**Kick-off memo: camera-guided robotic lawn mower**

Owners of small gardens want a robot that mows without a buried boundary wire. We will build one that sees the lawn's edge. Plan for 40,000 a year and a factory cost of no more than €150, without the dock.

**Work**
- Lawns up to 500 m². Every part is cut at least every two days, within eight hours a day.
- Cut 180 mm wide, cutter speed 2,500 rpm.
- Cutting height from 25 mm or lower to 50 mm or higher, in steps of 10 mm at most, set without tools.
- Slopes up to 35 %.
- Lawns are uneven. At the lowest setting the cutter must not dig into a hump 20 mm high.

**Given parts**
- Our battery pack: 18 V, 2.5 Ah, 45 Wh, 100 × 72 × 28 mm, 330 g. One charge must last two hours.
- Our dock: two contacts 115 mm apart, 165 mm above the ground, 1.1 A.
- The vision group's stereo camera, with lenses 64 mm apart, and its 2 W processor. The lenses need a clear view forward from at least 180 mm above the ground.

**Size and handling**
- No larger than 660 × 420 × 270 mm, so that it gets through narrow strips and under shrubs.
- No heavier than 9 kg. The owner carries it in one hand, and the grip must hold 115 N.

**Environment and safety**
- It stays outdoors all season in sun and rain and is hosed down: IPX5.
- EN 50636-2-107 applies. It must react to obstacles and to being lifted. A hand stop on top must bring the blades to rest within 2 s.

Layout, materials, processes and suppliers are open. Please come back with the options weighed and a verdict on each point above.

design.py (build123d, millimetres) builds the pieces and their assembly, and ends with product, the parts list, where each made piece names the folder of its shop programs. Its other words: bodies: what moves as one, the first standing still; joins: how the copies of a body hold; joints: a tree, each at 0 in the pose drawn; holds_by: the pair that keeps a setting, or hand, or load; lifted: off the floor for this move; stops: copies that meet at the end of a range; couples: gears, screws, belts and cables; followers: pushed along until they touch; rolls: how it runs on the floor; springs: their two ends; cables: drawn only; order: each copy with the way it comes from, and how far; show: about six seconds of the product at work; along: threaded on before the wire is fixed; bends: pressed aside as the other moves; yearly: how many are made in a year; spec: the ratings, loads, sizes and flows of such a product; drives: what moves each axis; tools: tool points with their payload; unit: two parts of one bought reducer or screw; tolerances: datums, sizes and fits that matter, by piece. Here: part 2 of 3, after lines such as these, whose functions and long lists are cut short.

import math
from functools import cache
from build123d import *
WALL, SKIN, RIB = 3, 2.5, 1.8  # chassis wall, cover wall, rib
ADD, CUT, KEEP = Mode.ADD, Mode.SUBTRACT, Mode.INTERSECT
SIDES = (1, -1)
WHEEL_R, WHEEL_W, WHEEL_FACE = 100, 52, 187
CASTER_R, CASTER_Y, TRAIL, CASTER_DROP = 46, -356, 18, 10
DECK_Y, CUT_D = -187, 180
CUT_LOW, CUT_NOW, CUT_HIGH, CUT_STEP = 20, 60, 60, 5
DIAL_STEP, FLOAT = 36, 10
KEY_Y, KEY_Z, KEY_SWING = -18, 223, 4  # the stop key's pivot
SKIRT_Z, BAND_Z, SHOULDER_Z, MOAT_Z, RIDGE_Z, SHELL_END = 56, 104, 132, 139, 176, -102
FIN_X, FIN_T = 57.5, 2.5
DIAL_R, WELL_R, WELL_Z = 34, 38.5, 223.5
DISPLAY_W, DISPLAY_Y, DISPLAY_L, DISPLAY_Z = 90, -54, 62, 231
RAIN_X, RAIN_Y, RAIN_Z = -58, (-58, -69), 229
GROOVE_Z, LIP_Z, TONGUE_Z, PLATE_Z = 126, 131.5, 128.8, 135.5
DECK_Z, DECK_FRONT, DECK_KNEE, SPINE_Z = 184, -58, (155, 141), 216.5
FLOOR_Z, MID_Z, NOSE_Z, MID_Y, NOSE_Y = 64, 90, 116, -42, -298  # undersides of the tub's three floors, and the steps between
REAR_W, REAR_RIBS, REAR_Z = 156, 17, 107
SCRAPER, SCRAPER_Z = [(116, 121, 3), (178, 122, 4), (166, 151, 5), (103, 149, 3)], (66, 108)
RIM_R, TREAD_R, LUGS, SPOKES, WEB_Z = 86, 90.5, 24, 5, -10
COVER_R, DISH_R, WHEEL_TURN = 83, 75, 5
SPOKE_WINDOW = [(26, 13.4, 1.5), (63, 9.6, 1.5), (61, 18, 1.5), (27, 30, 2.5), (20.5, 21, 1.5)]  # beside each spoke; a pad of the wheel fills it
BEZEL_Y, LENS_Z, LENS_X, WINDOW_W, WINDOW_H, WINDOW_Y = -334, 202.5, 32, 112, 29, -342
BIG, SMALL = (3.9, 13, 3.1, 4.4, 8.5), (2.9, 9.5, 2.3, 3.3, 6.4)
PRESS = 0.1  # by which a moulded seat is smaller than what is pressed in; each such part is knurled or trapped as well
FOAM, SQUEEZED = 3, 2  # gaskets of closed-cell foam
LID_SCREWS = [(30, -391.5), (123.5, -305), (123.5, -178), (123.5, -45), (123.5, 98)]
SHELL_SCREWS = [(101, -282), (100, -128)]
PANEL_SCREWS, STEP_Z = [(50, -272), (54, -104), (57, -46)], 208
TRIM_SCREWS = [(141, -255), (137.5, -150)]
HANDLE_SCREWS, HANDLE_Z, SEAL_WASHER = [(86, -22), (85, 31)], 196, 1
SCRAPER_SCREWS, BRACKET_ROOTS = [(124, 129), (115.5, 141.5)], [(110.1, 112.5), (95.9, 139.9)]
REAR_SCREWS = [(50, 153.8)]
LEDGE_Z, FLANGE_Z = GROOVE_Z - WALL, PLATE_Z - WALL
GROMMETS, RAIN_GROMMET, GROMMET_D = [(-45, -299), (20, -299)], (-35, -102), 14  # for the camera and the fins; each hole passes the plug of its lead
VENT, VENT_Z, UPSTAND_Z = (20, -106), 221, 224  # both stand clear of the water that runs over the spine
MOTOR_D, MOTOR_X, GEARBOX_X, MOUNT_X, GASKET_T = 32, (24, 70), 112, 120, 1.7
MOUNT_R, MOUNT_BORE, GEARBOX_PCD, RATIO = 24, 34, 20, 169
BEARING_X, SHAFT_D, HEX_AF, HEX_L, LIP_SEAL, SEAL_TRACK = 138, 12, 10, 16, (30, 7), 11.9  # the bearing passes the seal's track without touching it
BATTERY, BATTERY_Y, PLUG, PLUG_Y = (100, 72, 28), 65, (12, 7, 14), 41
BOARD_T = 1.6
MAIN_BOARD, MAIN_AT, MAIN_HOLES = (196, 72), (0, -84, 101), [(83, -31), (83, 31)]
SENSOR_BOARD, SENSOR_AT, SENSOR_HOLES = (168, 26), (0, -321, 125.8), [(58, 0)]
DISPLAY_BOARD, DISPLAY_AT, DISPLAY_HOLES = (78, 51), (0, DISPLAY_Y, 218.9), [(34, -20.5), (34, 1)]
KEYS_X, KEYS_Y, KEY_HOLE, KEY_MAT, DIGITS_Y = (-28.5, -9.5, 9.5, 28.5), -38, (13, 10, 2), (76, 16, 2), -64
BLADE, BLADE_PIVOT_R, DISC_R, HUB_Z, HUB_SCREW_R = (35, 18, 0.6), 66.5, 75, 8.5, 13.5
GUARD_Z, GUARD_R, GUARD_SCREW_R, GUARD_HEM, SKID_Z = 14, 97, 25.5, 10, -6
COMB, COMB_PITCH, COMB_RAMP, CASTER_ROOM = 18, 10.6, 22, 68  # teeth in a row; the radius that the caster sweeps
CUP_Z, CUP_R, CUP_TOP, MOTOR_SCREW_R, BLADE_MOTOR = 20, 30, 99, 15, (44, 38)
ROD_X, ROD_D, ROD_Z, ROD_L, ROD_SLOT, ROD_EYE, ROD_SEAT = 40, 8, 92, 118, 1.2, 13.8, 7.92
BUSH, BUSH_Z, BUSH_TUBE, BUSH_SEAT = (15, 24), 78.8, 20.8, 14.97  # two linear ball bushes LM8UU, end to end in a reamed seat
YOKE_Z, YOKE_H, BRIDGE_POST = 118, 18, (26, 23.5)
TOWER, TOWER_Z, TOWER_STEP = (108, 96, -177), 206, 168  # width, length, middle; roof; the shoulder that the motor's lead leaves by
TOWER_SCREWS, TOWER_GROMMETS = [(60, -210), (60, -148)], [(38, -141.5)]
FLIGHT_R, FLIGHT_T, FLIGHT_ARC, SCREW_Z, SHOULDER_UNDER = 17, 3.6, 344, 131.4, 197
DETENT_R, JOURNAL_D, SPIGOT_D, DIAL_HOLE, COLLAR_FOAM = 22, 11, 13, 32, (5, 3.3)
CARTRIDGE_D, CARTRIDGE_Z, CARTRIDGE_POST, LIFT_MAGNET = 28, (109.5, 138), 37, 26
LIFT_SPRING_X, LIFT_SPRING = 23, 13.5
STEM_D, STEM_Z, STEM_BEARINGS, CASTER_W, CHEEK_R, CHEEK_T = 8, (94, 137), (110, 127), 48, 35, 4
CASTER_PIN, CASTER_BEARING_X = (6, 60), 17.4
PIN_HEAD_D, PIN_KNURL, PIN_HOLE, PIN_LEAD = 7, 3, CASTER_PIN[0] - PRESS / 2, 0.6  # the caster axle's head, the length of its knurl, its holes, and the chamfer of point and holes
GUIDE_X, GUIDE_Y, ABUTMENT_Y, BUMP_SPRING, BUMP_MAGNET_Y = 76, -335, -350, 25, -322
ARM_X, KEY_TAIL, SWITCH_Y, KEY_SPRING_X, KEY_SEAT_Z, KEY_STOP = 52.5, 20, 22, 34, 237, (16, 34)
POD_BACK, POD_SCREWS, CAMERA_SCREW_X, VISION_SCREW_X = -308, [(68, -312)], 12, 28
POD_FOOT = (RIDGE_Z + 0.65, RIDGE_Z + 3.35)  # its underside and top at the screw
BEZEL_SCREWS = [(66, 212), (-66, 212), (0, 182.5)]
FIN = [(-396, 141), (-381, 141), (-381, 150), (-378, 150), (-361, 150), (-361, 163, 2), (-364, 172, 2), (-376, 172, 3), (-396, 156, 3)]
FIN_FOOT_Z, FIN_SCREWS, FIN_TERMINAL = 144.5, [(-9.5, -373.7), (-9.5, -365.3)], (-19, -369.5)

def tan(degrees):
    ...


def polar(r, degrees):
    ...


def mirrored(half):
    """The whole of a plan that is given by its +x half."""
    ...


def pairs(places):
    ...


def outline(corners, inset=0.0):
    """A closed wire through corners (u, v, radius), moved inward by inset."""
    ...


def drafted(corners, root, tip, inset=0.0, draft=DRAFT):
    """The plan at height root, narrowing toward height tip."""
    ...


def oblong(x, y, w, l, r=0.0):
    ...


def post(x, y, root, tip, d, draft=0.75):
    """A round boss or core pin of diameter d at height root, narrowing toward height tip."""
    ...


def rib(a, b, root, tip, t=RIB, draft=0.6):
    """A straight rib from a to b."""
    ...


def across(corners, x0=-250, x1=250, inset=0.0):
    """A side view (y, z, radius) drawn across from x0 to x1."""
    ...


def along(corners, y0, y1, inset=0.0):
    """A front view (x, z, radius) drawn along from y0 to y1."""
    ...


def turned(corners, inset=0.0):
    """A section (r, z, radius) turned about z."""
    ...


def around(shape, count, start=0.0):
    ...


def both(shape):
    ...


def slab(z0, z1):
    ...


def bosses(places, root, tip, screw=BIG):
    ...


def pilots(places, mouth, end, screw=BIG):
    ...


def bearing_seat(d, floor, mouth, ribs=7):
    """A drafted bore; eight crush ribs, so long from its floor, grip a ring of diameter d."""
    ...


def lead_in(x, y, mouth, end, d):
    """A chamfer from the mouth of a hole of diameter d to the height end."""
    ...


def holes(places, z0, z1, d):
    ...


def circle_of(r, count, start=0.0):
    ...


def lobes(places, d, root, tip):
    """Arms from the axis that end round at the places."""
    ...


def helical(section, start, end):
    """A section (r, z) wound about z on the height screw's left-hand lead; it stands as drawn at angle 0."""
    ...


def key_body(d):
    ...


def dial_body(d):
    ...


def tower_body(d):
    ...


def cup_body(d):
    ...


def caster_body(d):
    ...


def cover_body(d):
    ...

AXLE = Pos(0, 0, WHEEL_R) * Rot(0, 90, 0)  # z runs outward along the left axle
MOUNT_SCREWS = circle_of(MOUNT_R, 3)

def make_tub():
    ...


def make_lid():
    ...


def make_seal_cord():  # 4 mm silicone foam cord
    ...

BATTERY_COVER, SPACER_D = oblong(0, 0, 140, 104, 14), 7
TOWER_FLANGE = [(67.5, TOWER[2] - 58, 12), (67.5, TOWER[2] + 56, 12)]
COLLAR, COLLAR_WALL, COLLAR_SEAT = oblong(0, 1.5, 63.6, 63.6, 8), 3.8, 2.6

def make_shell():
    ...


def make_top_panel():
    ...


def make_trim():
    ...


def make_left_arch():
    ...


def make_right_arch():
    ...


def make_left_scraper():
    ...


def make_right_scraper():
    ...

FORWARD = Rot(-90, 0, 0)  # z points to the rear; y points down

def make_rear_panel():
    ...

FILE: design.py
def make_stop_key():
    (x, y), reach = KEY_STOP, 3.5
    foot = SPINE_Z + (y + reach - 0.35 - KEY_Y) * tan(KEY_SWING)
    with BuildPart() as key:
        add(key_body(0) - key_body(SKIN))
        add(slab(200, KEY_Z), mode=CUT)
        for s in SIDES:  # arms with trunnions, spring seats and travel stops
            add([drafted(oblong(s * ARM_X, KEY_Y - KEY_TAIL / 2 + 5.3, 3.8, KEY_TAIL + 10.6), KEY_Z, KEY_Z + h) for h in (3.8, -4)])
            add(rib((s * ARM_X, -8.4), (s * ARM_X, 4), 240, KEY_Z - 3.8, 2.4) & (key_body(SKIN / 2) + slab(210, KEY_Z)))
            add(Pos(s * (ARM_X + 3), KEY_Y, KEY_Z) * Rot(0, 90, 0) * post(0, 0, -4.5, 4.5, 5, 0))
            add([post(s * KEY_SPRING_X, SWITCH_Y, 240, KEY_SEAT_Z, 10), post(s * KEY_SPRING_X, SWITCH_Y, KEY_SEAT_Z, KEY_SEAT_Z - 5, 6.4)])
            add(post(s * KEY_SPRING_X, SWITCH_Y, KEY_SEAT_Z - 5, 239, 3.4), mode=CUT)
            add([rib((s * x - dx, y - dy), (s * x + dx, y + dy), 240.3, foot) for dx, dy in ((reach, 0), (0, reach))])
        add([rib((-4, SWITCH_Y), (4, SWITCH_Y), 241, 226), rib((0, SWITCH_Y - 3), (0, SWITCH_Y + 3), 241, 226)])  # presses the switch
    return key.part


def spigot(end, play):
    """The dial's spigot with its two unequal keys, or the socket for them."""
    keys = [drafted(oblong(0, s * 6.5, width, 5 + 3 * play), 240, 216.5, -play / 2, 0.5) for s, width in ((1, 3.4), (-1, 4.4))]
    return post(0, 0, 240, end, SPIGOT_D + 0.4 + play, 0.6).fuse(*keys)


HOOK_X, HOOK_Z = DIAL_HOLE / 2 - 0.25, WELL_Z - SKIN - 0.6


def dial_hook():
    """Snaps under the floor of the well, and turns there."""
    rim = WELL_Z + 0.6
    side = [(HOOK_X - 1.7, 240), (HOOK_X - 1.4, HOOK_Z - 2.8), (HOOK_X - 0.4, HOOK_Z - 2.8), (HOOK_X + 0.75, HOOK_Z - 0.6), (HOOK_X + 0.8, HOOK_Z), (HOOK_X, HOOK_Z), (HOOK_X, rim), (HOOK_X + 0.85, rim), (HOOK_X + 1.05, 240)]
    return along(side, -8, 8) & (drafted(oblong(HOOK_X, 0, 8, 5.3), 240, 216, draft=0.6) + drafted(oblong(HOOK_X, 0, 8, 15), 240, 235))


def make_dial():
    with BuildPart() as dial:
        add(dial_body(0))
        add(drafted(oblong(24, 0, 12, 2), 245, 226, draft=1) - Pos(-0.7, 0, -0.7) * dial_body(0), mode=CUT)  # pointer
        add([dial_body(2), slab(200, WELL_Z + 0.6)], mode=CUT)
        add([part & (dial_body(1) + slab(200, 222)) for part in (spigot(216, 0), *both(dial_hook()))])
        add(post(0, 0, 215, 239, 8.8), mode=CUT)
    return dial.part


def make_display_face():
    with BuildPart() as face:
        with BuildSketch():
            RectangleRounded(DISPLAY_W - 1, DISPLAY_L - 1, 9.5)
            with Locations(*((x, KEYS_Y - DISPLAY_Y) for x in KEYS_X)):
                RectangleRounded(*KEY_HOLE, mode=CUT)
        extrude(amount=1)
    return face.part


def make_key_mat():
    depth = DISPLAY_Z - SKIN - DISPLAY_AT[2] - BOARD_T
    with BuildPart() as mat:
        add(drafted(oblong(0, 0, *KEY_MAT), 0, -depth, draft=1))
        add([drafted(oblong(x, 0, 16, 12.6, 1.5), -depth - 1, -0.7, draft=1) for x in KEYS_X], mode=CUT)
        add([drafted(oblong(x, 0, 12.4, 9.4, 2), -0.4, 5) for x in KEYS_X] + [post(x, 0, -0.4, 5.4 - depth, 4) for x in KEYS_X])
        add(drafted(oblong(0, 0, *KEY_MAT), -0.1, 0.7, 0.15, 20) - drafted(oblong(0, 0, *KEY_MAT), 0.8, -0.2, 1.15, 20))  # bead that the board squeezes against the panel
    return mat.part


# ---------------------------------------------------------------- Camera and charging fins; the camera's z points to the rear, its y down

CAMERA = Pos(0, BEZEL_Y, LENS_Z) * FORWARD
BEZEL_HOLES = [(x, LENS_Z - z) for x, z in BEZEL_SCREWS]
POD_MOUTH, POD_DEPTH = SKIN + 1, POD_BACK - BEZEL_Y
POD_FLOOR, SPREADER_Z = POD_DEPTH - 2.2, POD_DEPTH + 1  # the spreader stands outside, on its gasket
CHIP, THERMAL_PAD = (16, 2.2), (1, 0.8)  # side and height of the vision processor; its pad, free and squeezed
VISION_Z = POD_FLOOR - CHIP[1] - BOARD_T
BEZEL_GATE = (30, LENS_Z - RIDGE_Z - 0.9)


def stadium(grow):
    return oblong(0, 0, WINDOW_W + 2 * grow, WINDOW_H + 2 * grow, WINDOW_H / 2 + grow - 0.3)


def make_bezel():
    plate = [(x, LENS_Z - z, 1) for x, z in mirrored([(83.2, RIDGE_Z + 0.2), (82.6, 195.2), (66.2, 222.7), (33, 224.4)])]
    front = WINDOW_Y - BEZEL_Y
    screws = pairs([(CAMERA_SCREW_X, 0)])
    with BuildPart() as bezel:
        add(drafted(plate, SKIN, 0))
        add([drafted(stadium(2), 1, front, draft=3), drafted(oblong(0, 24.8, 28, 3), 1, -4, draft=3)])
        add([drafted(stadium(0.3), front - 1, front + 2.2), drafted(stadium(-2.5), SKIN + 1, front + 4.4, draft=3)], mode=CUT)
        add([drafted(oblong(s * 74, -14, 27, 33, 5), -1, 0.6) - drafted(stadium(3), 1, -2) for s in SIDES], mode=CUT)  # sunk corners round the upper screws
        add(post(*BEZEL_HOLES[2], 0.6, front - 1, 7.2, -1.5), mode=CUT)  # sinks the lower screw
        add(drafted(oblong(BEZEL_GATE[0], BEZEL_GATE[1] + 2, 8, 4), -1, SKIN + 1, -0.1, 1.5), mode=CUT)  # sinks the gate's stub
        add(bosses(screws, front + 3.5, 6, SMALL))
        add(holes(pairs([(LENS_X, 0)]), front, 0, 17.4) + holes(BEZEL_HOLES, -0.5, 4, SMALL[3]) + pilots(screws, 6, front + 4.4, SMALL), mode=CUT)
    return bezel.part


def pod_foot_holes():
    return [Pos(x, LENS_Z - POD_FOOT[1] - 1, y - BEZEL_Y) * Rot(-90, 0, 0) * post(0, 0, 0, 15, BIG[3] - 0.1, -1) for x, y in pairs(POD_SCREWS)]


def make_camera_pod():
    deck = LENS_Z - RIDGE_Z
    screws = pairs([(VISION_SCREW_X, 0)])
    with BuildPart() as pod:
        add(drafted(oblong(0, 0, WINDOW_W + 6, WINDOW_H + 2, 12), POD_MOUTH, POD_DEPTH))
        add(drafted(mirrored([(76, deck, 0), (76, 2, 3), (68, -14, 3)]), POD_MOUTH, POD_MOUTH + SKIN))
        add([post(x, y, POD_MOUTH, POD_MOUTH + 10, 6.6) for x, y in BEZEL_HOLES] + [post(x, y, POD_MOUTH, SKIN, 6) for x, y in BEZEL_HOLES])
        add([drafted(oblong(x, deck - 2, 14, 3), POD_MOUTH + 1, y - BEZEL_Y + 5.5, draft=0.5) for x, y in pairs(POD_SCREWS)])
        add(pod_foot_holes(), mode=CUT)
        add(drafted(oblong(0, 0, WINDOW_W + 6, WINDOW_H + 2, 12), POD_MOUTH - 1, POD_FLOOR, 2.2), mode=CUT)
        add([post(x, y, POD_FLOOR + 1, tip, SPACER_D) for x, y in screws for tip in (VISION_Z + BOARD_T, SPREADER_Z)])  # the screws clamp these, and not the gasket
        add(drafted(oblong(0, 0, CHIP[0] + 4, CHIP[0] + 3, 2), POD_FLOOR - 1, POD_DEPTH + 1, draft=0), mode=CUT)
        add(holes(screws, VISION_Z, SPREADER_Z + 1, BIG[3]) + pilots(BEZEL_HOLES, SKIN, POD_MOUTH + 8, SMALL) + holes([(GROMMETS[0][0], 0)], POD_DEPTH - 4, POD_DEPTH + 1, GROMMET_D), mode=CUT)
    return pod.part


SPREADER, COOLING_RIBS, COOLING_PITCH, COOLING_H = (70, 32, 2.5), 9, 7, 17


def make_heat_spreader():
    (width, height, t), screws = SPREADER, pairs([(VISION_SCREW_X, 0)])
    back = SPREADER_Z + t
    with BuildPart() as sink:
        add(drafted(oblong(0, 0, width, height, 4), SPREADER_Z, back, draft=3))
        with BuildSketch(Plane.XY.offset(back)):
            with GridLocations(COOLING_PITCH, 0, COOLING_RIBS, 1):
                Rectangle(2.9, height - 3)
        extrude(amount=COOLING_H, taper=2.4)
        fillet([edge for wire in sink.faces().filter_by(Plane.XY).sort_by(SortBy.AREA)[-2].inner_wires() for edge in wire.edges()], 0.8)
        add([post(x, y, back, back + 7, 7.4, 3) for x, y in screws])
        add(drafted(oblong(0, 0, CHIP[0] + 1, CHIP[0] + 0.5, 1.5), SPREADER_Z, POD_FLOOR + THERMAL_PAD[1], draft=5))  # reaches through the pod's wall to the processor
        add([post(x, y, SPREADER_Z, SPREADER_Z + 7.2, 3.5, 3.5) for x, y in screws], mode=CUT)
    return sink.part


FIN_BEND_R, FIN_FOOT_L = 2.5, 24


def make_charging_fin():
    t, r, top = FIN_T, FIN_BEND_R, FIN[3][1]
    with BuildPart() as fin:
        with BuildSketch(Plane.YZ):
            add(Face(outline(FIN)))
        extrude(amount=t / 2, both=True)
        foot = [(t / 2, top), (-t / 2, top), (-t / 2, FIN_FOOT_Z, r), (-FIN_FOOT_L, FIN_FOOT_Z), (-FIN_FOOT_L, FIN_FOOT_Z - t), (t / 2, FIN_FOOT_Z - t, r + t)]
        add(along(foot, FIN[3][0], FIN[4][0]))
        add(holes(FIN_SCREWS, 140, 146, SMALL[3]) + holes([FIN_TERMINAL], 140, 146, 3), mode=CUT)  # the terminal has a thread of its own, M3
    return fin.part


# ---------------------------------------------------------------- Wheels and their drives; z points outward along the axle

HUB_END = WEB_Z - WALL  # the wheel's face that the shaft's end bears on
HOOK_ANGLE = 36


def tyre_seat():
    """The rim that the tyre is moulded over, with its flange and keys."""
    inner = -WHEEL_W
    rim = turned([(0, 0), (RIM_R, 0), (RIM_R + 0.5, inner + 1.5), (RIM_R + 2.3, inner + 1.5), (RIM_R + 2.3, inner), (0, inner)])
    return rim.fuse(*around(drafted(oblong(RIM_R + 0.4, 0, 2.4, 5), inner + 1, -8, draft=0.6), 2 * SPOKES, 18))


def make_wheel_body():
    with BuildPart() as wheel:
        add(tyre_seat())
        add([post(0, 0, WEB_Z, 1, 2 * COVER_R + 0.2, -1.2), post(0, 0, HUB_END, -WHEEL_W - 1, 2 * COVER_R + 2, -0.6)], mode=CUT)
        add(around(drafted(SPOKE_WINDOW, WEB_Z - 0.5, WEB_Z + 1.5, draft=5), SPOKES))
        add(around(drafted(SPOKE_WINDOW, HUB_END - 0.5, HUB_END + 1.2, 2, 10), SPOKES), mode=CUT)  # cores the pads
        # hub, labyrinth collar and ribs on the inner side
        add([post(0, 0, HUB_END + 1, HUB_END - HEX_L, 17.6), post(0, 0, HUB_END + 1, -42, 45) - post(0, 0, -43, HUB_END, 40.2)])
        add(around(rib((21, 0), (COVER_R + 2, 0), HUB_END + 1.4, -42, 2.4), 2 * SPOKES, 18) + around(rib((7.5, 0), (21, 0), HUB_END + 1, HUB_END - HEX_L + 3, 2.1), SPOKES, 18))
        with BuildSketch(Plane.XY.offset(HUB_END)):
            RegularPolygon(HEX_AF / 2 + 0.05, 6, major_radius=False)
        extrude(amount=-HEX_L - 1, taper=-0.5, mode=CUT)
        slot = turned([(COVER_R - 4, HUB_END - 1), (COVER_R + 0.1, HUB_END - 1), (COVER_R + 0.1, WEB_Z + 1), (COVER_R - 4, WEB_Z + 1)]) & drafted(oblong(COVER_R, 0, 20, 11), HUB_END - 3, WEB_Z + 3, draft=0)
        add(around(slot, SPOKES, HOOK_ANGLE) + holes([(0, 0)], HUB_END - 1, WEB_Z + 1, 5.5), mode=CUT)  # slots for the cover's hooks
    return wheel.part


def make_tyre():
    inner, mid = -WHEEL_W + 1.5, -WHEEL_W / 2 + 0.75
    section = [(TREAD_R - 1.5, -2.5), (WHEEL_R, -1.1, 0.6), (WHEEL_R, 1.1, 0.6), (TREAD_R - 1.5, 2.5)]
    with BuildPart() as tyre:
        add(turned([(RIM_R - 1, 0), (TREAD_R - 0.3, 0, 0.8), (TREAD_R, mid), (TREAD_R - 0.3, inner), (RIM_R - 1, inner)]))
        add(around(drafted(section, mid, -0.5, draft=0.6), LUGS) + around(drafted(section, mid, inner + 0.5, draft=0.6), LUGS, 180 / LUGS))
        add(tyre_seat(), mode=CUT)
    return tyre.part


def hook_width():
    return drafted(oblong(COVER_R, 0, 20, 10), -3, -23, draft=0.6)


def cover_hook():
    ledge = HUB_END - 0.1
    leg = turned([(COVER_R - 1.4, -4), (COVER_R - 1.25, ledge - 4), (COVER_R - 0.3, ledge - 4), (COVER_R + 0.7, ledge - 0.8), (COVER_R + 0.7, ledge), (COVER_R + 0.09, ledge), (COVER_R - 0.05, -4)])
    return leg & hook_width()


def make_wheel_cover():
    with BuildPart() as cover:
        add(cover_body(0) - cover_body(2))
        add(turned([(DISH_R + 3, -5), (90, -5), (90, -30), (DISH_R + 3, -30)]), mode=CUT)
        add(around(drafted(SPOKE_WINDOW, WEB_Z - 1, WEB_Z + 5, -0.4, -5), SPOKES), mode=CUT)
        add(around(cover_hook(), SPOKES, HOOK_ANGLE))
    return cover.part


FLANGE_X = MOUNT_X + GASKET_T
MOUNT_FLANGE_T = 3.5


def make_axle_housing():
    (seal_d, seal_w), seal_x = LIP_SEAL, BEARING_X + 8
    end = seal_x + seal_w + 0.8
    with BuildPart() as housing:
        add(turned([(7.05, GEARBOX_X), (MOUNT_BORE / 2 - 0.7, GEARBOX_X), (MOUNT_BORE / 2 - 0.25, GEARBOX_X + 1), (MOUNT_BORE / 2 - 0.1, FLANGE_X), (21, FLANGE_X), (20.9, FLANGE_X + MOUNT_FLANGE_T), (17.4, FLANGE_X + MOUNT_FLANGE_T),
                    (17.1, end), (15.5, end), (13.3, end - 3), (12.9, GEARBOX_X + WALL), (7.05, GEARBOX_X + WALL)]))
        add([lobe - post(0, 0, 110, 130, 36, 0) for lobe in lobes(MOUNT_SCREWS, 11, FLANGE_X, FLANGE_X + MOUNT_FLANGE_T)])
        add([post(x, y, FLANGE_X + 0.5, MOUNT_X, SPACER_D) for x, y in MOUNT_SCREWS])  # the screws clamp these, and not the gasket
        add([bearing_seat(28, BEARING_X, end + 1, 7.5), post(0, 0, seal_x, end + 1, seal_d - 0.18, -0.7), *holes(MOUNT_SCREWS, 118, 126, BIG[3]), *holes(circle_of(GEARBOX_PCD / 2, 4, 45), 110, 116, 3.3)], mode=CUT)
    return housing.part


AXLE_GASKET = (MOUNT_BORE + 0.2, 40.6, 2.5)  # bore, outside, free thickness


def make_axle_gasket():
    inner, outer, t = AXLE_GASKET
    return ring(inner, outer, 0, t)


# ---------------------------------------------------------------- Caster; the origin is on the floor under the swivel


def make_caster_half():
    half = CASTER_W / 2
    with BuildPart() as wheel:
        add(caster_body(0) - caster_body(WALL))
        add([post(0, 0, half - 1, 0, 27), *(post(x, 0, half - 1, 0, 7.6) for x in (-26, 26))])  # hub and locating bosses
        add(post(26, 0, 0, -3, 3.4))  # locating pin
        add(drafted(oblong(0, CASTER_R - 0.9, 5, 2), 0, 2, draft=1))  # land for the gate
        add([post(0, 0, -1, half, 19.8), post(-26, 0, 0, half - 3, 3.5, 0.5), post(26, 0, half + 1, 3, 3.6, 0.5)], mode=CUT)
        add([bearing_seat(22, CASTER_BEARING_X, half + 1, 5.8), post(0, 0, half + 0.5, half - 0.6, 24.2, 45)], mode=CUT)
    return wheel.part


CROWN_Z, CHEEK_X = STEM_Z[0], CASTER_W / 2 + 1.5 + CHEEK_T


def cheek_side():
    """Round about the axle, and drawn up to the crown."""
    top = CROWN_Z + WALL
    with BuildSketch(Plane.YZ) as side:
        with Locations((TRAIL, CASTER_R)):
            Circle(CHEEK_R)
        with Locations((-6, top - 5), (22, top - 5)):
            Circle(5)
        make_hull()
    return side.sketch


def fork_gap():
    inner = CASTER_W / 2 + 1.5
    return along([(-inner - 0.5, 0), (inner + 0.5, 0), (inner - 0.35, CROWN_Z, 5), (0.35 - inner, CROWN_Z, 5)], -70, 100)


def make_caster_fork():
    with BuildPart() as fork:
        extrude(cheek_side(), amount=CHEEK_X, both=True)
        add(fork_gap(), mode=CUT)
        add([post(0, 0, CROWN_Z + 1, STEM_BEARINGS[0] - 2, 15.6), *(across([(6, CROWN_Z + 1), (18, CROWN_Z + 1), (6, CROWN_Z + 7)], x - 1, x + 1) for x in (-3.5, 3.5))])
        bore = [post(0, 0, -40, 40, PIN_HOLE, 0), *(lead_in(0, 0, s * CHEEK_X, s * (CHEEK_X - PIN_LEAD), PIN_HOLE) for s in SIDES)]
        add([post(0, 0, CROWN_Z - 1, 112, STEM_D, 0), *(Pos(0, TRAIL, CASTER_R) * Rot(0, 90, 0) * part for part in bore)], mode=CUT)
    return fork.part


STEM_COLLAR, STEM_GROOVE = (STEM_BEARINGS[0] - 2, 11.6), STEM_BEARINGS[1] + 7.1
CLIP_D, CLIP_SLOT = 7, 0.94  # DIN 6799 7
SPACER_WEB = (120.8, 123.2)  # keeps the spacer between the inner rings in line


def make_caster_stem():
    (low, high), r, (z, d) = STEM_Z, STEM_D / 2, STEM_COLLAR
    with BuildPart() as stem:
        with BuildSketch(Plane.XZ):
            Polygon((0, low), (r - 0.5, low), (r + 0.04, low + 1), (r + 0.04, z), (d / 2, z), (d / 2, z + 2), (r, z + 2), (r, STEM_GROOVE), (CLIP_D / 2, STEM_GROOVE), (CLIP_D / 2, STEM_GROOVE + CLIP_SLOT), (r, STEM_GROOVE + CLIP_SLOT), (r, high - 0.5), (r - 0.5, high), (0, high), align=None)
        revolve(axis=Axis.Z)
    return stem.part


PIN_NECK = CASTER_PIN[1] / 2 + CHEEK_X - PIN_LEAD + (CASTER_PIN[0] - PIN_HOLE) / 2  # where the axle's head meets its shank


def caster_axle_section():
    r, length, head = CASTER_PIN[0] / 2, CASTER_PIN[1], PIN_HEAD_D / 2
    return [(0, 0), (r - PIN_LEAD, 0), (r, PIN_LEAD), (r, PIN_NECK), (head, PIN_NECK + head - r), (head, length - 0.2), (head - 0.2, length), (0, length)]


def make_caster_axle():  # the head sinks into the left cheek, and under it a diamond knurl, rolled up to 6.3, bites into the hole
    with BuildPart() as axle:
        with BuildSketch(Plane.XZ):
            Polygon(*caster_axle_section(), align=None)
        revolve(axis=Axis.Z)
    return axle.part


def make_cartridge():
    (low, high), flange = CARTRIDGE_Z, NOSE_Z - WALL
    posts, pegs = pairs([(CARTRIDGE_POST, 0)]), pairs([(LIFT_SPRING_X, 0)])
    with BuildPart() as cartridge:
        add([post(0, 0, flange, high, CARTRIDGE_D + 0.05, 0.55), post(0, 0, flange, low, CARTRIDGE_D), *lobes(posts, 14, flange, NOSE_Z), *lobes([(0, LIFT_MAGNET)], 11, flange, NOSE_Z), post(0, LIFT_MAGNET, flange, flange - 1.6, 10)])
        add([post(x, y, NOSE_Z - 1, NOSE_Z + CASTER_DROP + 1, 7, 1.5) for x, y in pegs])
        add([post(0, 0, low, SPACER_WEB[0], 20.2), post(0, 0, high, SPACER_WEB[1], 20.4), post(0, 0, SPACER_WEB[0] - 1, SPACER_WEB[1] + 1, 12.7, -2), *(post(x, y, flange - 1, NOSE_Z + 8.5, 3.6) for x, y in pegs)], mode=CUT)
        add([bearing_seat(22, STEM_BEARINGS[0] + 7, low - 1, 4), bearing_seat(22, STEM_BEARINGS[1], high + 1, 4)], mode=CUT)
        add(drafted(oblong(-CARTRIDGE_D / 2, 0, 16, 15.4), high + 1, STEM_GROOVE - 0.4), mode=CUT)  # the clip goes in through this notch
        add([post(x, y, flange - 1, NOSE_Z + 1, 8.65, -1) for x, y in posts] + holes([(0, LIFT_MAGNET)], NOSE_Z - 3.1, NOSE_Z + 1, 6.15), mode=CUT)
    return cartridge.part


# ---------------------------------------------------------------- Cutting deck; the origin is the middle of the blades' plane

BLADE_PIVOTS, HUB_SCREWS, GUARD_SCREWS, MOTOR_SCREWS = circle_of(BLADE_PIVOT_R, 3, 90), circle_of(HUB_SCREW_R, 3, 60), [polar(GUARD_SCREW_R, a) for a in (20, 160, 270)], circle_of(MOTOR_SCREW_R, 3, 90)  # the guard fits one way only
CUP_DRAINS, BRIDGE_POSTS = [polar(24.8, a) for a in (60, 120, 215, 325)], [BRIDGE_POST, (-BRIDGE_POST[0], -BRIDGE_POST[1])]
BRIDGE_Z = YOKE_Z + YOKE_H / 2
BLADE_TIP, BLADE_HOLE, BLADE_BEVEL = 23, 6.3, 15


def make_blade():
    length, width, t = BLADE
    with BuildPart() as blade:
        with BuildSketch():
            with Locations((BLADE_TIP - length / 2, 0)):
                RectangleRounded(length, width, 0.6)
            Circle(BLADE_HOLE / 2, mode=CUT)
        extrude(amount=t)
        add([across([(s * width / 2, 0.05), (s * (width / 2 - 3), 0.05 + 3 * tan(BLADE_BEVEL)), (s * (width / 2 + 1), 2), (s * (width / 2 + 1), 0.05)], -30, 30) for s in SIDES], mode=CUT)
    return blade.part

def make_disc():
    with BuildPart() as disc:
        add(turned([(6.05, HUB_Z - WALL), (22, HUB_Z - WALL), (36, 1.6), (DISC_R, 1.6), (DISC_R - 0.15, 7), (DISC_R - 2, 7), (DISC_R - 2.15, 1.6 + WALL), (36.5, 1.6 + WALL), (22.5, HUB_Z), (6.05, HUB_Z)]))
        add([post(x, y, 1.8, 9.2, 11) for x, y in BLADE_PIVOTS] + [post(x, y, 1.8, 1, 10, 10) for x, y in BLADE_PIVOTS] + around(rib((26, 0), (DISC_R - 1.5, 0), 4.5, 7, 2), 3, 30) + around(rib((26, 0), (BLADE_PIVOT_R - 4, 0), 4.5, 7, 2), 3, 90))
        add(holes(BLADE_PIVOTS, 0, 7.8, 5 - PRESS) + holes(HUB_SCREWS, 4, 10, 4.4), mode=CUT)
    return disc.part


HUB_TOP, SET_SCREW_Z, SHOULDER_D = 18.5, 14, 10  # the hub stops on the shoulder of the motor's shaft


@cache
def hub_casting():
    with BuildPart() as hub:
        add([post(0, 0, HUB_Z, HUB_TOP, 19.6, 2), post(0, 0, HUB_Z, HUB_Z - 2, 12, 2), *(drafted(oblong(8.5, 0, 20, 10, 4.7), HUB_Z, HUB_Z + 6, draft=3).rotate(Axis.Z, 60 + 120 * k) for k in range(3))])
        add(post(0, 0, HUB_TOP, HUB_Z - 2, 7.4, 2), mode=CUT)
    return hub.part


def make_hub():
    with BuildPart() as hub:
        add(hub_casting())
        add([post(0, 0, 0, 25, 8, 0), *holes(HUB_SCREWS, HUB_Z - 1, HUB_Z + 7, 4), Pos(0, 0, SET_SCREW_Z) * Rot(0, 90, 0) * post(0, 0, 0, 12, 4, 0)], mode=CUT)
    return hub.part


def comb_tooth(x, side):
    """A runner that reaches below the blades and rises outward; those in front keep clear of the caster."""
    inner = math.sqrt((GUARD_R - SKIN) ** 2 - (abs(x) - 1.3) ** 2)
    outer = math.sqrt(GUARD_R ** 2 - x ** 2) + COMB_RAMP - 1
    if side < 0 and abs(x) < CASTER_ROOM:
        outer = min(outer, DECK_Y - CASTER_Y - math.sqrt((CASTER_ROOM + 1.5) ** 2 - x ** 2))
    levels = [(GUARD_Z + 1, 2.7, inner, outer), (SKID_Z, 2.2, inner + 0.3, inner + 4.5)]
    return Solid.make_loft([Pos(0, 0, z) * outline(oblong(x, side * (a + b) / 2, t, b - a)) for z, t, a, b in levels], ruled=True)


def make_guard():
    top, teeth = GUARD_Z + SKIN, [COMB_PITCH * (k - (COMB - 1) / 2) for k in range(COMB)]
    mouth = teeth[-1]
    with BuildPart() as guard:
        add(turned([(GUARD_R - SKIN - 0.1, top - 1), (GUARD_R, top - 1), (GUARD_R - 0.25, SKID_Z), (GUARD_R - SKIN + 0.15, SKID_Z)]))
        add(along([(-mouth - 0.2, SKID_Z - 1), (mouth + 0.2, SKID_Z - 1), (mouth - 0.1, GUARD_HEM), (0.1 - mouth, GUARD_HEM)], -120, 120), mode=CUT)  # grass goes in and out between the teeth
        add(drafted(oblong(0, 0, 2 * GUARD_R + 2, 2 * (GUARD_R + COMB_RAMP + 1), GUARD_R), top, GUARD_Z) - post(0, CASTER_Y - DECK_Y, top + 1, GUARD_Z - 1, 2 * CASTER_ROOM, -1.5))
        add([comb_tooth(x, side) for x in teeth for side in SIDES])
        add(around(rib((33, 0), (88, 0), top - 1, top + 2.5), 4, 0) + around(rib((33, 0), (88, 0), top - 1, top + 2.5), 4, 52))
        add(holes(GUARD_SCREWS, GUARD_Z - 1, top + 1, SMALL[3]) + holes([(0, 0)], GUARD_Z - 1, top + 1, 42), mode=CUT)
    return guard.part


def lead_notch():
    return drafted(oblong(0, CUP_R, 12, 12), CUP_TOP + 1, 70, draft=3)


@cache
def cup_moulding():
    floor, foot, eye = CUP_Z + WALL, GUARD_Z + SKIN, ROD_D + 0.3
    with BuildPart() as cup:
        add(cup_body(0))
        # the tube of the bushes guides the deck on one rod; a slotted eye on the other only keeps it from turning
        add([post(ROD_X, 0, CUP_TOP, tip, BUSH_TUBE, 0.6) for tip in (BRIDGE_Z, BUSH_Z - 1.5)] + [rib((CUP_R - 3, 0), (ROD_X - 2, 0), CUP_TOP, BUSH_Z - 1.5, 14)])
        add([post(-ROD_X, 0, CUP_TOP, CUP_TOP - 14, ROD_EYE + 0.4), *(rib((-30, s * 5), (1 - ROD_X, s * 5), CUP_TOP, CUP_TOP - 13, 2.2) for s in SIDES)])
        add([post(x, y, CUP_TOP, tip, 9.2) for x, y in BRIDGE_POSTS for tip in (BRIDGE_Z, CUP_TOP - 7)] + [rib((x * 0.84, y * 0.84), (x, y), CUP_TOP, CUP_TOP - 6, 3) for x, y in BRIDGE_POSTS])
        add(cup_body(SKIN), mode=CUT)
        add([post(x, y, CUP_Z + 1, foot, 6.4) for x, y in GUARD_SCREWS] + [post(x, y, floor - 1, floor + 4, 6.4) for x, y in GUARD_SCREWS])
        add(lead_notch(), mode=CUT)
        add([post(ROD_X, 0, BRIDGE_Z + 1, BUSH_Z, BUSH[0] - 0.5, 0.6), post(ROD_X, 0, BUSH_Z - 3, BUSH_Z + 1, BUSH[0] - 2.5, 0), lead_in(ROD_X, 0, BRIDGE_Z, BRIDGE_Z - 0.8, BUSH[0] - 0.5)], mode=CUT)
        add(drafted(oblong(-ROD_X, 0, eye + ROD_SLOT, eye, eye / 2 - 0.2), CUP_TOP, CUP_TOP - 15, draft=-0.6), mode=CUT)
        add([post(x, y, CUP_TOP - 8, BRIDGE_Z - 12, 4.4) for x, y in BRIDGE_POSTS] + holes([(0, 0)], 18, 25, 16.1) + holes(MOTOR_SCREWS, 18, 25, 3.4) + holes(CUP_DRAINS, 18, 25, 5), mode=CUT)
        add(pilots(GUARD_SCREWS, foot, floor + 2, SMALL) + pilots(BRIDGE_POSTS, BRIDGE_Z, BRIDGE_Z - 9, SMALL), mode=CUT)
    return cup.part


def make_motor_cup():
    with BuildPart() as cup:
        add(cup_moulding())
        add([post(ROD_X, 0, BUSH_Z, BRIDGE_Z + 1, BUSH_SEAT, 0), post(ROD_X, 0, BUSH_Z, BUSH_Z - 1, BUSH[0] - 0.5, 59)], mode=CUT)  # the seat ends in the drill's point
    return cup.part


def make_bridge():
    top = BRIDGE_Z + WALL
    with BuildPart() as bridge:
        add([post(0, 0, BRIDGE_Z, top, 54, 1.5), *lobes(BRIDGE_POSTS, 10, BRIDGE_Z, top), *lobes([(ROD_X, 0)], BUSH_TUBE - 1, BRIDGE_Z, top)])  # the wide lobe shuts the bushes in
        add(holes([(0, 0)], 120, 140, 2 * FLIGHT_R + 3) + holes([(ROD_X, 0)], 120, 140, ROD_D + 2.5) + holes(BRIDGE_POSTS, 120, 140, SMALL[3]), mode=CUT)
    return bridge.part


TOOTH = (16, 40)  # the arc of each of the yoke's two teeth, either side of -y


def make_yoke():
    half, bore, face, prong = YOKE_H / 2, FLIGHT_R + 1, FLIGHT_T / 2, BUSH_TUBE / 2 + 1.5
    with BuildPart() as yoke:
        for tip in (half, -half):
            add([post(0, 0, 0, tip, 2 * bore + 6), post(-ROD_X, 0, 0, tip, ROD_EYE), *(rib((-bore, s * 5), (1 - ROD_X, s * 5), 0, tip, 2.2) for s in SIDES)])
            add([rib((bore - 4, s * prong), (ROD_X + 4, s * prong), 0, tip, 2.6) for s in SIDES])  # a fork round the tube of the bushes
        add([part for tip in (half, -half) for part in (post(0, 0, tip, 0, 2 * bore + 0.24), post(-ROD_X, 0, 0, tip, ROD_D + 0.3, -0.6), lead_in(-ROD_X, 0, tip, tip * 0.92, ROD_D + 0.5))], mode=CUT)
        upper = helical([(11, face), (bore + 1, face), (bore + 1, face + 4), (11, face + 4)], *TOOTH)
        lower = helical([(11, -face - 4.3), (bore + 1, -face - 4.3), (bore + 1, -face - 0.3), (11, -face - 0.3)], -TOOTH[1], -TOOTH[0])
        add([Rot(0, 0, -90) * upper, Rot(0, 0, -90) * lower])
    return yoke.part


# ---------------------------------------------------------------- Height setting

FLIGHT_START = -28  # where the flight's upper end lies, seen from the yoke's teeth at the highest cut
FLIGHT = Pos(0, 0, CUT_HIGH + YOKE_Z) * Rot(0, 0, -90)
DETENT_TOP, HUB_FLOOR = TOWER_Z + 5, TOWER_Z + 9
SCREW_SPRUE = (0, 3.5, HUB_FLOOR - SKIN)


def under_flight(reach):
    """All that lies under the middle of the screw's flight."""
    return FLIGHT * helical([(4, -75), (reach, -75), (reach, 0), (4, 0)], FLIGHT_START, FLIGHT_START + FLIGHT_ARC)


def flatted_end(play):
    """The screw's end, or the hole for it in the detent wheel; with one flat it fits one way only."""
    top = HUB_FLOOR - SKIN
    return post(0, 0, TOWER_Z, top, JOURNAL_D - 0.3 + play, 0.6) & drafted(oblong(-4, 0, 15.4 + play, 20), TOWER_Z, top, draft=0.6)


def make_height_screw():
    face, ramp = FLIGHT_T / 2, under_flight(14)
    with BuildPart() as screw:
        add(post(0, 0, SCREW_Z, SHOULDER_UNDER - 0.4, 18.8, 0.7) - ramp)
        add(post(0, 0, 186, SCREW_Z, 18.5, 0.7) & ramp)
        add(FLIGHT * helical([(7.5, -face), (FLIGHT_R, -face), (FLIGHT_R, face), (7.5, face)], FLIGHT_START, FLIGHT_START + FLIGHT_ARC))
        add([post(0, 0, SHOULDER_UNDER - 1, TOWER_Z, JOURNAL_D + 0.1, 0.6), flatted_end(0)])
        add([post(0, 0, SCREW_Z - 1, SHOULDER_UNDER - 3, 13, 0.75), *pilots([(0, 0)], HUB_FLOOR - SKIN, SHOULDER_UNDER)], mode=CUT)
    return screw.part


def make_detent_wheel():
    marks = (CUT_HIGH - CUT_LOW) // CUT_STEP + 1
    notch = drafted([(DETENT_R - 1.2, 0), (DETENT_R + 1, -3.8), (DETENT_R + 1, 3.8)], TOWER_Z - 1, DETENT_TOP + 1, draft=0)
    with BuildPart() as wheel:
        add(turned([(0, TOWER_Z), (8.4, TOWER_Z), (8.5, DETENT_TOP - 2), (DETENT_R - 3, DETENT_TOP - 2), (DETENT_R - 2.9, TOWER_Z + 0.3), (DETENT_R, TOWER_Z + 0.3), (DETENT_R - 0.05, DETENT_TOP), (8.9, DETENT_TOP), (8.7, 222), (0, 222)]))
        add(rib((0, -8), (0, -DETENT_R + 2), DETENT_TOP - 1, TOWER_Z + 0.3, 2))  # lug that ends the turn
        add([Rot(0, 0, 90 + k * DIAL_STEP) * notch for k in range(marks)], mode=CUT)
        add([spigot(HUB_FLOOR, 0.3), flatted_end(0.1), *holes([(0, 0)], TOWER_Z, 220, BIG[3])], mode=CUT)
        add(post(*SCREW_SPRUE, SCREW_SPRUE[2] + 0.7, 3.5, 3), mode=CUT)  # room for the stub of the screw's sprue
    return wheel.part


LEAF, LEAF_Y, NOSE_ANGLE = (54, 7.2, 0.4), DETENT_R + 2, 30  # length, height and thickness; it lies behind the wheel
LEAF_TIP, LEAF_BEND_R = DETENT_R - 1.45, 1.6
LEAF_KNEE = (LEAF_Y - LEAF_TIP) / tan(NOSE_ANGLE)


def make_detent_spring():
    length, height, t = LEAF
    tip, r, knee = LEAF_TIP, LEAF_BEND_R, LEAF_KNEE
    side = t * tan(NOSE_ANGLE / 2)
    back = [(length / 2, LEAF_Y + t), (knee - side, LEAF_Y + t, r + t), (0, tip + t / math.cos(math.radians(NOSE_ANGLE)), r), (side - knee, LEAF_Y + t, r + t), (-length / 2, LEAF_Y + t)]
    with BuildPart() as leaf:
        with BuildSketch():
            add(Face(outline([(-length / 2, LEAF_Y), (-knee, LEAF_Y, r), (0, tip, r + t), (knee, LEAF_Y, r), (length / 2, LEAF_Y), *back])))
        extrude(amount=height)
    return leaf.part


def make_tower():
    base, under_roof, collar_top = MID_Z + WALL + SQUEEZED, TOWER_Z - SKIN, SPINE_Z - WALL - COLLAR_FOAM[1]
    here, screws, rods = Pos(0, DECK_Y), pairs(TOWER_SCREWS), pairs([(ROD_X, DECK_Y)])
    swing, rod_top, rod_mouth = (CUT_HIGH - CUT_LOW) / CUT_STEP * DIAL_STEP, ROD_Z + ROD_L, CUT_HIGH + FLOAT + BRIDGE_Z + WALL + 1
    with BuildPart() as tower:
        add([tower_body(0) & slab(base, 220), drafted(mirrored(TOWER_FLANGE), base, base + WALL)])
        add(bosses(screws, base + 1, base + 11) + [post(x, y, base, base - SQUEEZED, 8) for x, y in screws] + [rib((x * 0.91, y), (x * 0.96, y), base + 1, base + 10, 5) for x, y in screws])
        add(tower_body(SKIN), mode=CUT)
        add([post(0, DECK_Y, under_roof + 1, SHOULDER_UNDER, 16.6), *(post(x, y, TOWER_Z - 1, tip, 12.8) for x, y in rods for tip in (rod_top + 2.2, rod_mouth))])
        # collar that the lid seals on, with a lip that locates its gasket; pegs that trap the detent spring, and the two ends of the dial's turn
        collar = drafted(COLLAR, TOWER_Z - 1, collar_top) + drafted(COLLAR, collar_top - 1, collar_top + 2.3, COLLAR_SEAT)
        add(here * (collar - drafted(COLLAR, collar_top + 3, TOWER_Z - 2, COLLAR_WALL)))
        add([here * drafted(oblong(x, y, 3, 2.4), TOWER_Z - 1, DETENT_TOP, draft=0.5) for x, y in pairs([(19, LEAF_Y + LEAF[2] + 1.2), (24, LEAF_Y - 1.2)])])
        add([here * Rot(0, 0, turn) * drafted(oblong(side * 2.75, -14, 3.5, 7), TOWER_Z - 1, TOWER_Z + 2.6, draft=0) for turn, side in ((0, 1), (-swing, -1))])
        add(holes([(0, DECK_Y)], 190, 210, JOURNAL_D + 0.4) + holes(rods, rod_mouth - 1, rod_top, ROD_SEAT) + holes(pairs(TOWER_GROMMETS), 160, 170, GROMMET_D) + pilots(screws, base - SQUEEZED, base + 9), mode=CUT)
        add([lead_in(0, DECK_Y, SHOULDER_UNDER, SHOULDER_UNDER + 1.2, JOURNAL_D + 0.4), *(lead_in(x, y, rod_mouth, rod_mouth + 0.8, ROD_SEAT) for x, y in rods)], mode=CUT)
        add(holes(pairs([(23, DECK_Y - 21)]), under_roof - 1, TOWER_Z + 1, 6), mode=CUT)  # drain the collar past the motor cup
    return tower.part


# ---------------------------------------------------------------- Circuit boards and springs


def bare_board(size, places):
    with BuildPart() as board:
        with BuildSketch():
            RectangleRounded(*size, 3)
            with Locations(*pairs(places)):
                Circle(1.6, mode=CUT)
        extrude(amount=BOARD_T)
    return board.part


def make_main_board():
    return bare_board(MAIN_BOARD, MAIN_HOLES)


def make_sensor_board():
    return bare_board(SENSOR_BOARD, SENSOR_HOLES)


def make_display_board():
    return bare_board(DISPLAY_BOARD, DISPLAY_HOLES)


def ring(inner, outer, z0, z1):
    with BuildPart() as tube:
        with BuildSketch(Plane.XY.offset(z0)):
            Circle(outer / 2)
            if inner:
                Circle(inner / 2, mode=CUT)
        extrude(amount=z1 - z0)
    return tube.part


BUMPER_COIL, KEY_COIL, LIFT_COIL = (0.8, 9.5, BUMP_SPRING), (0.7, 8.5, KEY_SEAT_Z - SPINE_Z), (0.5, 8.5, LIFT_SPRING)  # wire, outside, fitted length


def make_bumper_spring():
    wire, outer, length = BUMPER_COIL
    return ring(outer - 2 * wire, outer, 0, length)


def make_key_spring():
    wire, outer, length = KEY_COIL
    return ring(outer - 2 * wire, outer, 0, length)


def make_lift_spring():
    wire, outer, length = LIFT_COIL
    return ring(outer - 2 * wire, outer, 0, length)


# ---------------------------------------------------------------- Bought parts


def round_part(*section):
    with BuildPart() as part:
        with BuildSketch(Plane.XZ):
            Polygon(*section, align=None)
        revolve(axis=Axis.Z)
    return part.part


def pan_screw(d, length, head, height, tip):
    """A pan head with a cross recess; the shank points to -z."""
    with BuildPart() as screw:
        add(round_part((0, -length), (tip[0] / 2, -length), (d / 2, tip[1] - length), (d / 2, 0), (head / 2, 0), (head / 2, height * 0.55), (head * 0.33, height), (0, height)))
        with BuildSketch(Plane.XY.offset(height)):
            Rectangle(head * 0.55, head * 0.12)
            Rectangle(head * 0.12, head * 0.55)
        extrude(amount=-height * 0.55, mode=CUT)
    return screw.part


def make_big_screw():
    return pan_screw(*BIG[:2], 7.4, 3.24, (0.8, 3.1))


def make_small_screw():
    return pan_screw(*SMALL[:2], 5.5, 2.41, (0.6, 2.3))


def make_long_screw():
    return pan_screw(BIG[0], 16, 7.4, 3.24, (0.8, 3.1))


def make_motor_screw():
    return pan_screw(3, 8, 5.6, 2.4, (2.3, 0.36))


def make_terminal_screw():
    return pan_screw(3, 6, 5.6, 2.4, (2.3, 0.36))


def make_disc_screw():
    return pan_screw(4, 10, 8, 3.1, (3.1, 0.48))


def make_wheel_screw():
    return pan_screw(5, 16, 9.5, 3.7, (3.8, 0.6))


def make_set_screw():
    with BuildPart() as screw:
        add(round_part((0, -6), (1.55, -6), (2, -5.5), (2, 0), (0, 0)))
        with BuildSketch():
            RegularPolygon(1, 6, major_radius=False)
        extrude(amount=-2, mode=CUT)
    return screw.part


def make_blade_screw():
    with BuildPart() as screw:
        add(round_part((0, -5.5), (1.6, -5.5), (2, -5), (2, 0), (3, 0), (3, 1.2), (5.5, 1.2), (5.5, 1.9), (3.5, 3.2), (0, 3.2)))
        with BuildSketch(Plane.XY.offset(3.2)):
            Rectangle(5, 1)
            Rectangle(1, 5)
        extrude(amount=-1.6, mode=CUT)
    return screw.part


def make_pin(d, length):
    c = d / 10
    return round_part((0, 0), (d / 2 - c, 0), (d / 2, c), (d / 2, length - c), (d / 2 - c, length), (0, length))


def make_outer_ring(inner, outer, width):
    return round_part((inner / 2 + 0.05, 0.3), (outer / 2 - 2, 0.3), (outer / 2 - 2, 0), (outer / 2, 0), (outer / 2, width), (outer / 2 - 2, width), (outer / 2 - 2, width - 0.3), (inner / 2 + 0.05, width - 0.3))


def make_bush():
    r, bore, length = BUSH[0] / 2, ROD_D / 2 + 0.01, BUSH[1]
    return round_part((bore + 0.5, 0), (r - 0.4, 0), (r, 0.4), (r, length - 0.4), (r - 0.4, length), (bore + 0.5, length), (bore, length - 0.5), (bore, 0.5))


def make_sleeve():  # the flange lies on z = 0; a push fit in the 608's bore
    bore = CASTER_PIN[0] / 2 + 0.03
    return round_part((bore, -10), (3.7, -10), (4.01, -9.4), (4.01, 0), (6, 0), (6, 1), (bore + 0.4, 1), (bore, 0.6))


def make_clip():
    with BuildPart() as clip:
        with BuildSketch():
            Circle(7)
            Circle(CLIP_D / 2, mode=CUT)
            Polygon((0, 0), (8, -6.5), (8, 6.5), align=None, mode=CUT)
        extrude(amount=0.9)
    return clip.part


def make_shaft_seal():  # DIN 3760 A, with its 0.2 of rubber allowance
    r, outer, width = SEAL_TRACK / 2, LIP_SEAL[0] / 2 + 0.1, LIP_SEAL[1]
    return round_part((r, width - 3), (r + 2, width - 3), (outer - 1.8, width - 1.5), (outer - 1.8, 0), (outer, 0), (outer, width), (r + 1, width), (r, width - 1))


def make_grommet(wall, cable):
    """Grips the cable and the hole with 0.3 of rubber each."""
    r, bore = GROMMET_D / 2 + 0.15, cable / 2 - 0.15
    return round_part((bore, 1.5), (r + 0.8, 1.5), (r + 1.3, 0), (r, 0), (r, -wall), (r + 0.8, -wall), (r - 0.3, -wall - 1.5), (bore, -wall - 1.5))


SHAFT_END = WHEEL_FACE + HUB_END


def make_wheel_stator():
    a, b = MOTOR_X
    return round_part((0, a), (MOTOR_D / 2 - 1, a), (MOTOR_D / 2, a + 1), (MOTOR_D / 2, b), (2.05, b), (2.05, b - 4), (9, b - 4), (9, a + 8), (2.05, a + 8), (2.05, a + 3), (0, a + 3))


def make_wheel_rotor():
    a, b = MOTOR_X
    return round_part((0, a + 3.1), (2, a + 3.1), (2, a + 9), (8.6, a + 9), (8.6, b - 5), (2, b - 5), (2, b + 1), (4, b + 1), (4, b + 12), (0, b + 12))


def make_gearbox_ring():
    a, r = MOTOR_X[1], MOTOR_D / 2
    with BuildPart() as case:
        add(round_part((13, a), (r, a), (r, GEARBOX_X), (7, GEARBOX_X), (7, GEARBOX_X + 2), (SHAFT_D / 2 + 0.03, GEARBOX_X + 2), (SHAFT_D / 2 + 0.03, GEARBOX_X - 8), (13, GEARBOX_X - 8)))
        add(holes(circle_of(GEARBOX_PCD / 2, 4, 45), GEARBOX_X - 7, GEARBOX_X, 3), mode=CUT)
    return case.part


def make_gearbox_output():
    a, r, track, neck = MOTOR_X[1], SHAFT_D / 2, SEAL_TRACK / 2, SHAFT_END - HEX_L - 0.5
    with BuildPart() as shaft:
        with BuildSketch(Plane.XY.offset(neck)):
            RegularPolygon(HEX_AF / 2, 6, major_radius=False)
        extrude(amount=SHAFT_END - neck)
        add(round_part((0, neck), (5.6, neck), (5.6, SHAFT_END - 1), (4.8, SHAFT_END), (0, SHAFT_END)), mode=KEEP)  # rounds off the corners for the seal's lip
        add(round_part((4.3, a + 2), (12.7, a + 2), (12.7, GEARBOX_X - 8.1), (r, GEARBOX_X - 8.1), (r, GEARBOX_X + 5), (r + 1, GEARBOX_X + 6), (r + 1, BEARING_X), (r, BEARING_X), (r, BEARING_X + 8),
                       (track, BEARING_X + 8.3), (track, neck - 2.5), (HEX_AF / 2 + 0.1, neck), (0, neck), (0, a + 12.5), (4.3, a + 12.5)))
        add(post(0, 0, SHAFT_END, SHAFT_END - 15, 5, 0), mode=CUT)
    return shaft.part


MOTOR_FACE = CUP_Z + WALL


def make_blade_stator():
    r, bore, top = BLADE_MOTOR[0] / 2, SHOULDER_D / 2 + 0.05, MOTOR_FACE + BLADE_MOTOR[1]
    with BuildPart() as stator:
        add(round_part((bore, MOTOR_FACE - 2), (8, MOTOR_FACE - 2), (8, MOTOR_FACE), (r, MOTOR_FACE), (r, top - 1), (r - 1, top), (0, top), (0, top - 2), (4.05, top - 2), (4.05, top - 6), (12.6, top - 6), (12.6, MOTOR_FACE + 7), (bore, MOTOR_FACE + 7)))
        add(holes(MOTOR_SCREWS, MOTOR_FACE, MOTOR_FACE + 6.5, 3), mode=CUT)
    return stator.part


def make_blade_rotor():
    top = MOTOR_FACE + BLADE_MOTOR[1]
    with BuildPart() as rotor:
        add(round_part((0, HUB_Z - 1.5), (3.5, HUB_Z - 1.5), (3.99, HUB_Z - 1), (3.99, HUB_TOP), (SHOULDER_D / 2, HUB_TOP), (SHOULDER_D / 2, MOTOR_FACE + 7.1),
                       (12.2, MOTOR_FACE + 7.1), (12.2, top - 6.5), (3.99, top - 6.5), (3.99, top - 2.1), (0, top - 2.1)))
        with Locations((5.5, 0, SET_SCREW_Z)):
            Box(4, 10, 5, mode=CUT)  # closed flat: the hub can't slide off it
    return rotor.part


def make_block(w, l, h, r, places=(), d=0.0):
    with BuildPart() as block:
        with BuildSketch():
            RectangleRounded(w, l, r)
            if places:
                with Locations(*places):
                    Circle(d / 2, mode=CUT)
        extrude(amount=h)
    return block.part


def make_camera_module():
    front = WINDOW_Y - BEZEL_Y + 2.6
    with BuildPart() as camera:
        add(Pos(0, 0, 6) * make_block(92, 22, BOARD_T, 5, pairs([(CAMERA_SCREW_X, 0)]), SMALL[3]))
        for s in SIDES:
            add(Pos(s * LENS_X, 0) * turned([(0, 6), (8.5, 6), (8.5, front), (7.3, front), (6.2, front + 1.2), (4.8, front + 1.2), (4.5, front + 0.3), (3.2, front + 0.3), (2.8, front + 1.2), (0, front + 0.5)]))
    return camera.part


def make_vision_module():
    with BuildPart() as module:
        add(make_block(68, 22, BOARD_T, 3, pairs([(VISION_SCREW_X, 0)]), BIG[3]))
        with Locations((0, 0, BOARD_T)):
            Box(CHIP[0], CHIP[0], CHIP[1], align=(Align.CENTER, Align.CENTER, Align.MIN))
    return module.part


def make_switch_body():  # M12 x 1 bush through the lid
    return round_part((4.05, 2.5), (7, 2.5), (8, 0), (6, 0), (6, -12), (5.5, -12), (5.5, -24), (0, -24), (0, -6), (4.05, -6))


def make_switch_nut():
    with BuildPart() as nut:
        with BuildSketch():
            RegularPolygon(7.5, 6, major_radius=False)
            Circle(6, mode=CUT)
        extrude(amount=2.5)
    return nut.part


def make_lock_nut():
    with BuildPart() as nut:
        with BuildSketch():
            RegularPolygon(2.75, 6, major_radius=False)
        extrude(amount=2.4)
        add(round_part((0, 2.4), (2.6, 2.4), (2.2, 4), (0, 4)))
        add(post(0, 0, 0, 4, 3, 0), mode=CUT)
    return nut.part


def make_battery():
    with BuildPart() as pack:
        add(make_block(*BATTERY, 4))
        add(Pos(0, PLUG_Y - BATTERY_Y, BATTERY[2] - 5) * make_block(PLUG[0] - 0.05, PLUG[1] - 0.05, 5, 1), mode=CUT)
    return pack.part


def make_ring_terminal():
    with BuildPart() as lug:
        with BuildSketch():
            Circle(3.5)
            Rectangle(3.4, 11, align=(Align.CENTER, Align.MIN))
            Circle(1.6, mode=CUT)
        extrude(amount=0.8)
    return lug.part


# ---------------------------------------------------------------- Assembly

HERE, FLIP = Location(), Rot(180, 0, 0)
TURNS = [HERE, Rot(0, 0, 180)]  # left and right
AXLES = [turn * AXLE for turn in TURNS]
WHEELS = [axle * Pos(0, 0, WHEEL_FACE) * Rot(0, 0, 180 + WHEEL_TURN) for axle in AXLES]
DECK, DIAL, SWIVEL = Pos(0, DECK_Y, CUT_NOW), Pos(0, DECK_Y), Pos(0, CASTER_Y)
CASTER_HALVES = [Pos(0, CASTER_Y + TRAIL, CASTER_R) * Rot(0, 90 * s, 0) for s in SIDES]
FINS = [Pos(s * FIN_X, 0) for s in SIDES]
COVER_Z = FLOOR_Z - SQUEEZED
TERMINAL_Z, RAIN_TERMINAL_Z, RAIN_TURNS = FIN_FOOT_Z - FIN_T - 0.8, RAIN_Z - SKIN - 0.8, (220, 180)


def down(places, z):
    return [Pos(x, y, z) for x, y in places]


def up(places, z):
    return [Pos(x, y, z) * FLIP for x, y in places]


PANEL_SEATS = up(pairs(PANEL_SCREWS[:1]), STEP_Z - WALL) + up(pairs(PANEL_SCREWS[1:]), SPINE_Z - WALL)
HANDLE_SEATS = up(pairs(HANDLE_SCREWS), HANDLE_Z - WALL)

if __name__ == "__main__":
    big, small, long, m3, seal_washer = make_big_screw(), make_small_screw(), make_long_screw(), make_motor_screw(), ring(4, 9, 0, SEAL_WASHER)
    wheel_body, tyre, wheel_cover, housing, axle_gasket = make_wheel_body(), make_tyre(), make_wheel_cover(), make_axle_housing(), make_axle_gasket()
    stator, rotor, gearbox, output, seal, wheel_screw = make_wheel_stator(), make_wheel_rotor(), make_gearbox_ring(), make_gearbox_output(), make_shaft_seal(), make_wheel_screw()
    inner_608, outer_608, inner_6001, outer_6001 = ring(8, 12.5, 0, 7), make_outer_ring(12.5, 22, 7), ring(12, 17.1, 0, 8), make_outer_ring(17.1, 28, 8)
    washer, wide_washer, wheel_washer, wave_washer, magnet, insert = ring(4.3, 12, 0, 1), ring(4.3, 20, 0, 1), ring(5.3, 15, 0, 1.2), ring(3.2, 7, 0, 0.5), ring(0, 6, 0, 3), ring(4, 5, -6, 0)
    sleeve, bush, terminal_screw, lift_spring = make_sleeve(), make_bush(), make_terminal_screw(), make_lift_spring()
    caster_half, blade, blade_screw, disc_screw, fin, terminal = make_caster_half(), make_blade(), make_blade_screw(), make_disc_screw(), make_charging_fin(), make_ring_terminal()
    rod, lock_nut, grommet, thin_grommet, bumper_spring, key_spring = make_pin(ROD_D, ROD_L), make_lock_nut(), make_grommet(WALL, 4), make_grommet(SKIN, 4), make_bumper_spring(), make_key_spring()
    assembly = Compound(children=[
        HERE * make_tub(),  # Tub-1
        HERE * make_lid(),  # Lid-1
        Pos(0, 0, GROOVE_Z + 1.4) * make_seal_cord(),  # Seal cord-1
        *[p * big for p in up(pairs(LID_SCREWS), LEDGE_Z)],  # Lid screw
        Pos(*VENT, VENT_Z) * ring(0, 12, 0, 0.3),  # Vent membrane-1
        *[p * grommet for p in down(GROMMETS, PLATE_Z)],  # Lid grommet
        Pos(*RAIN_GROMMET, SPINE_Z) * make_grommet(WALL, 3),  # Rain grommet-1
        HERE * make_shell(),  # Shell-1
        *[p * big for p in down(pairs(SHELL_SCREWS), MOAT_Z)],  # Shell screw
        HERE * make_top_panel(),  # Top panel-1
        *[p * seal_washer for p in PANEL_SEATS + HANDLE_SEATS],  # Sealing washer
        *[p * Pos(0, 0, SEAL_WASHER) * big for p in PANEL_SEATS],  # Panel screw
        HERE * make_trim(),  # Trim with handle-1
        *[p * big for p in up(pairs(TRIM_SCREWS), MOAT_Z - WALL)],  # Trim screw
        *[p * Pos(0, 0, SEAL_WASHER) * long for p in HANDLE_SEATS],  # Handle screw
        HERE * make_left_arch(),  # Left arch-1
        HERE * make_right_arch(),  # Right arch-1
        HERE * make_left_scraper(),  # Left scraper-1
        HERE * make_right_scraper(),  # Right scraper-1
        *[p * big for p in up(pairs(SCRAPER_SCREWS), SCRAPER_Z[1] - WALL)],  # Scraper screw
        HERE * make_rear_panel(),  # Rear panel-1
        *[p * small for p in up(pairs(REAR_SCREWS), REAR_Z - 0.4)],  # Rear screw
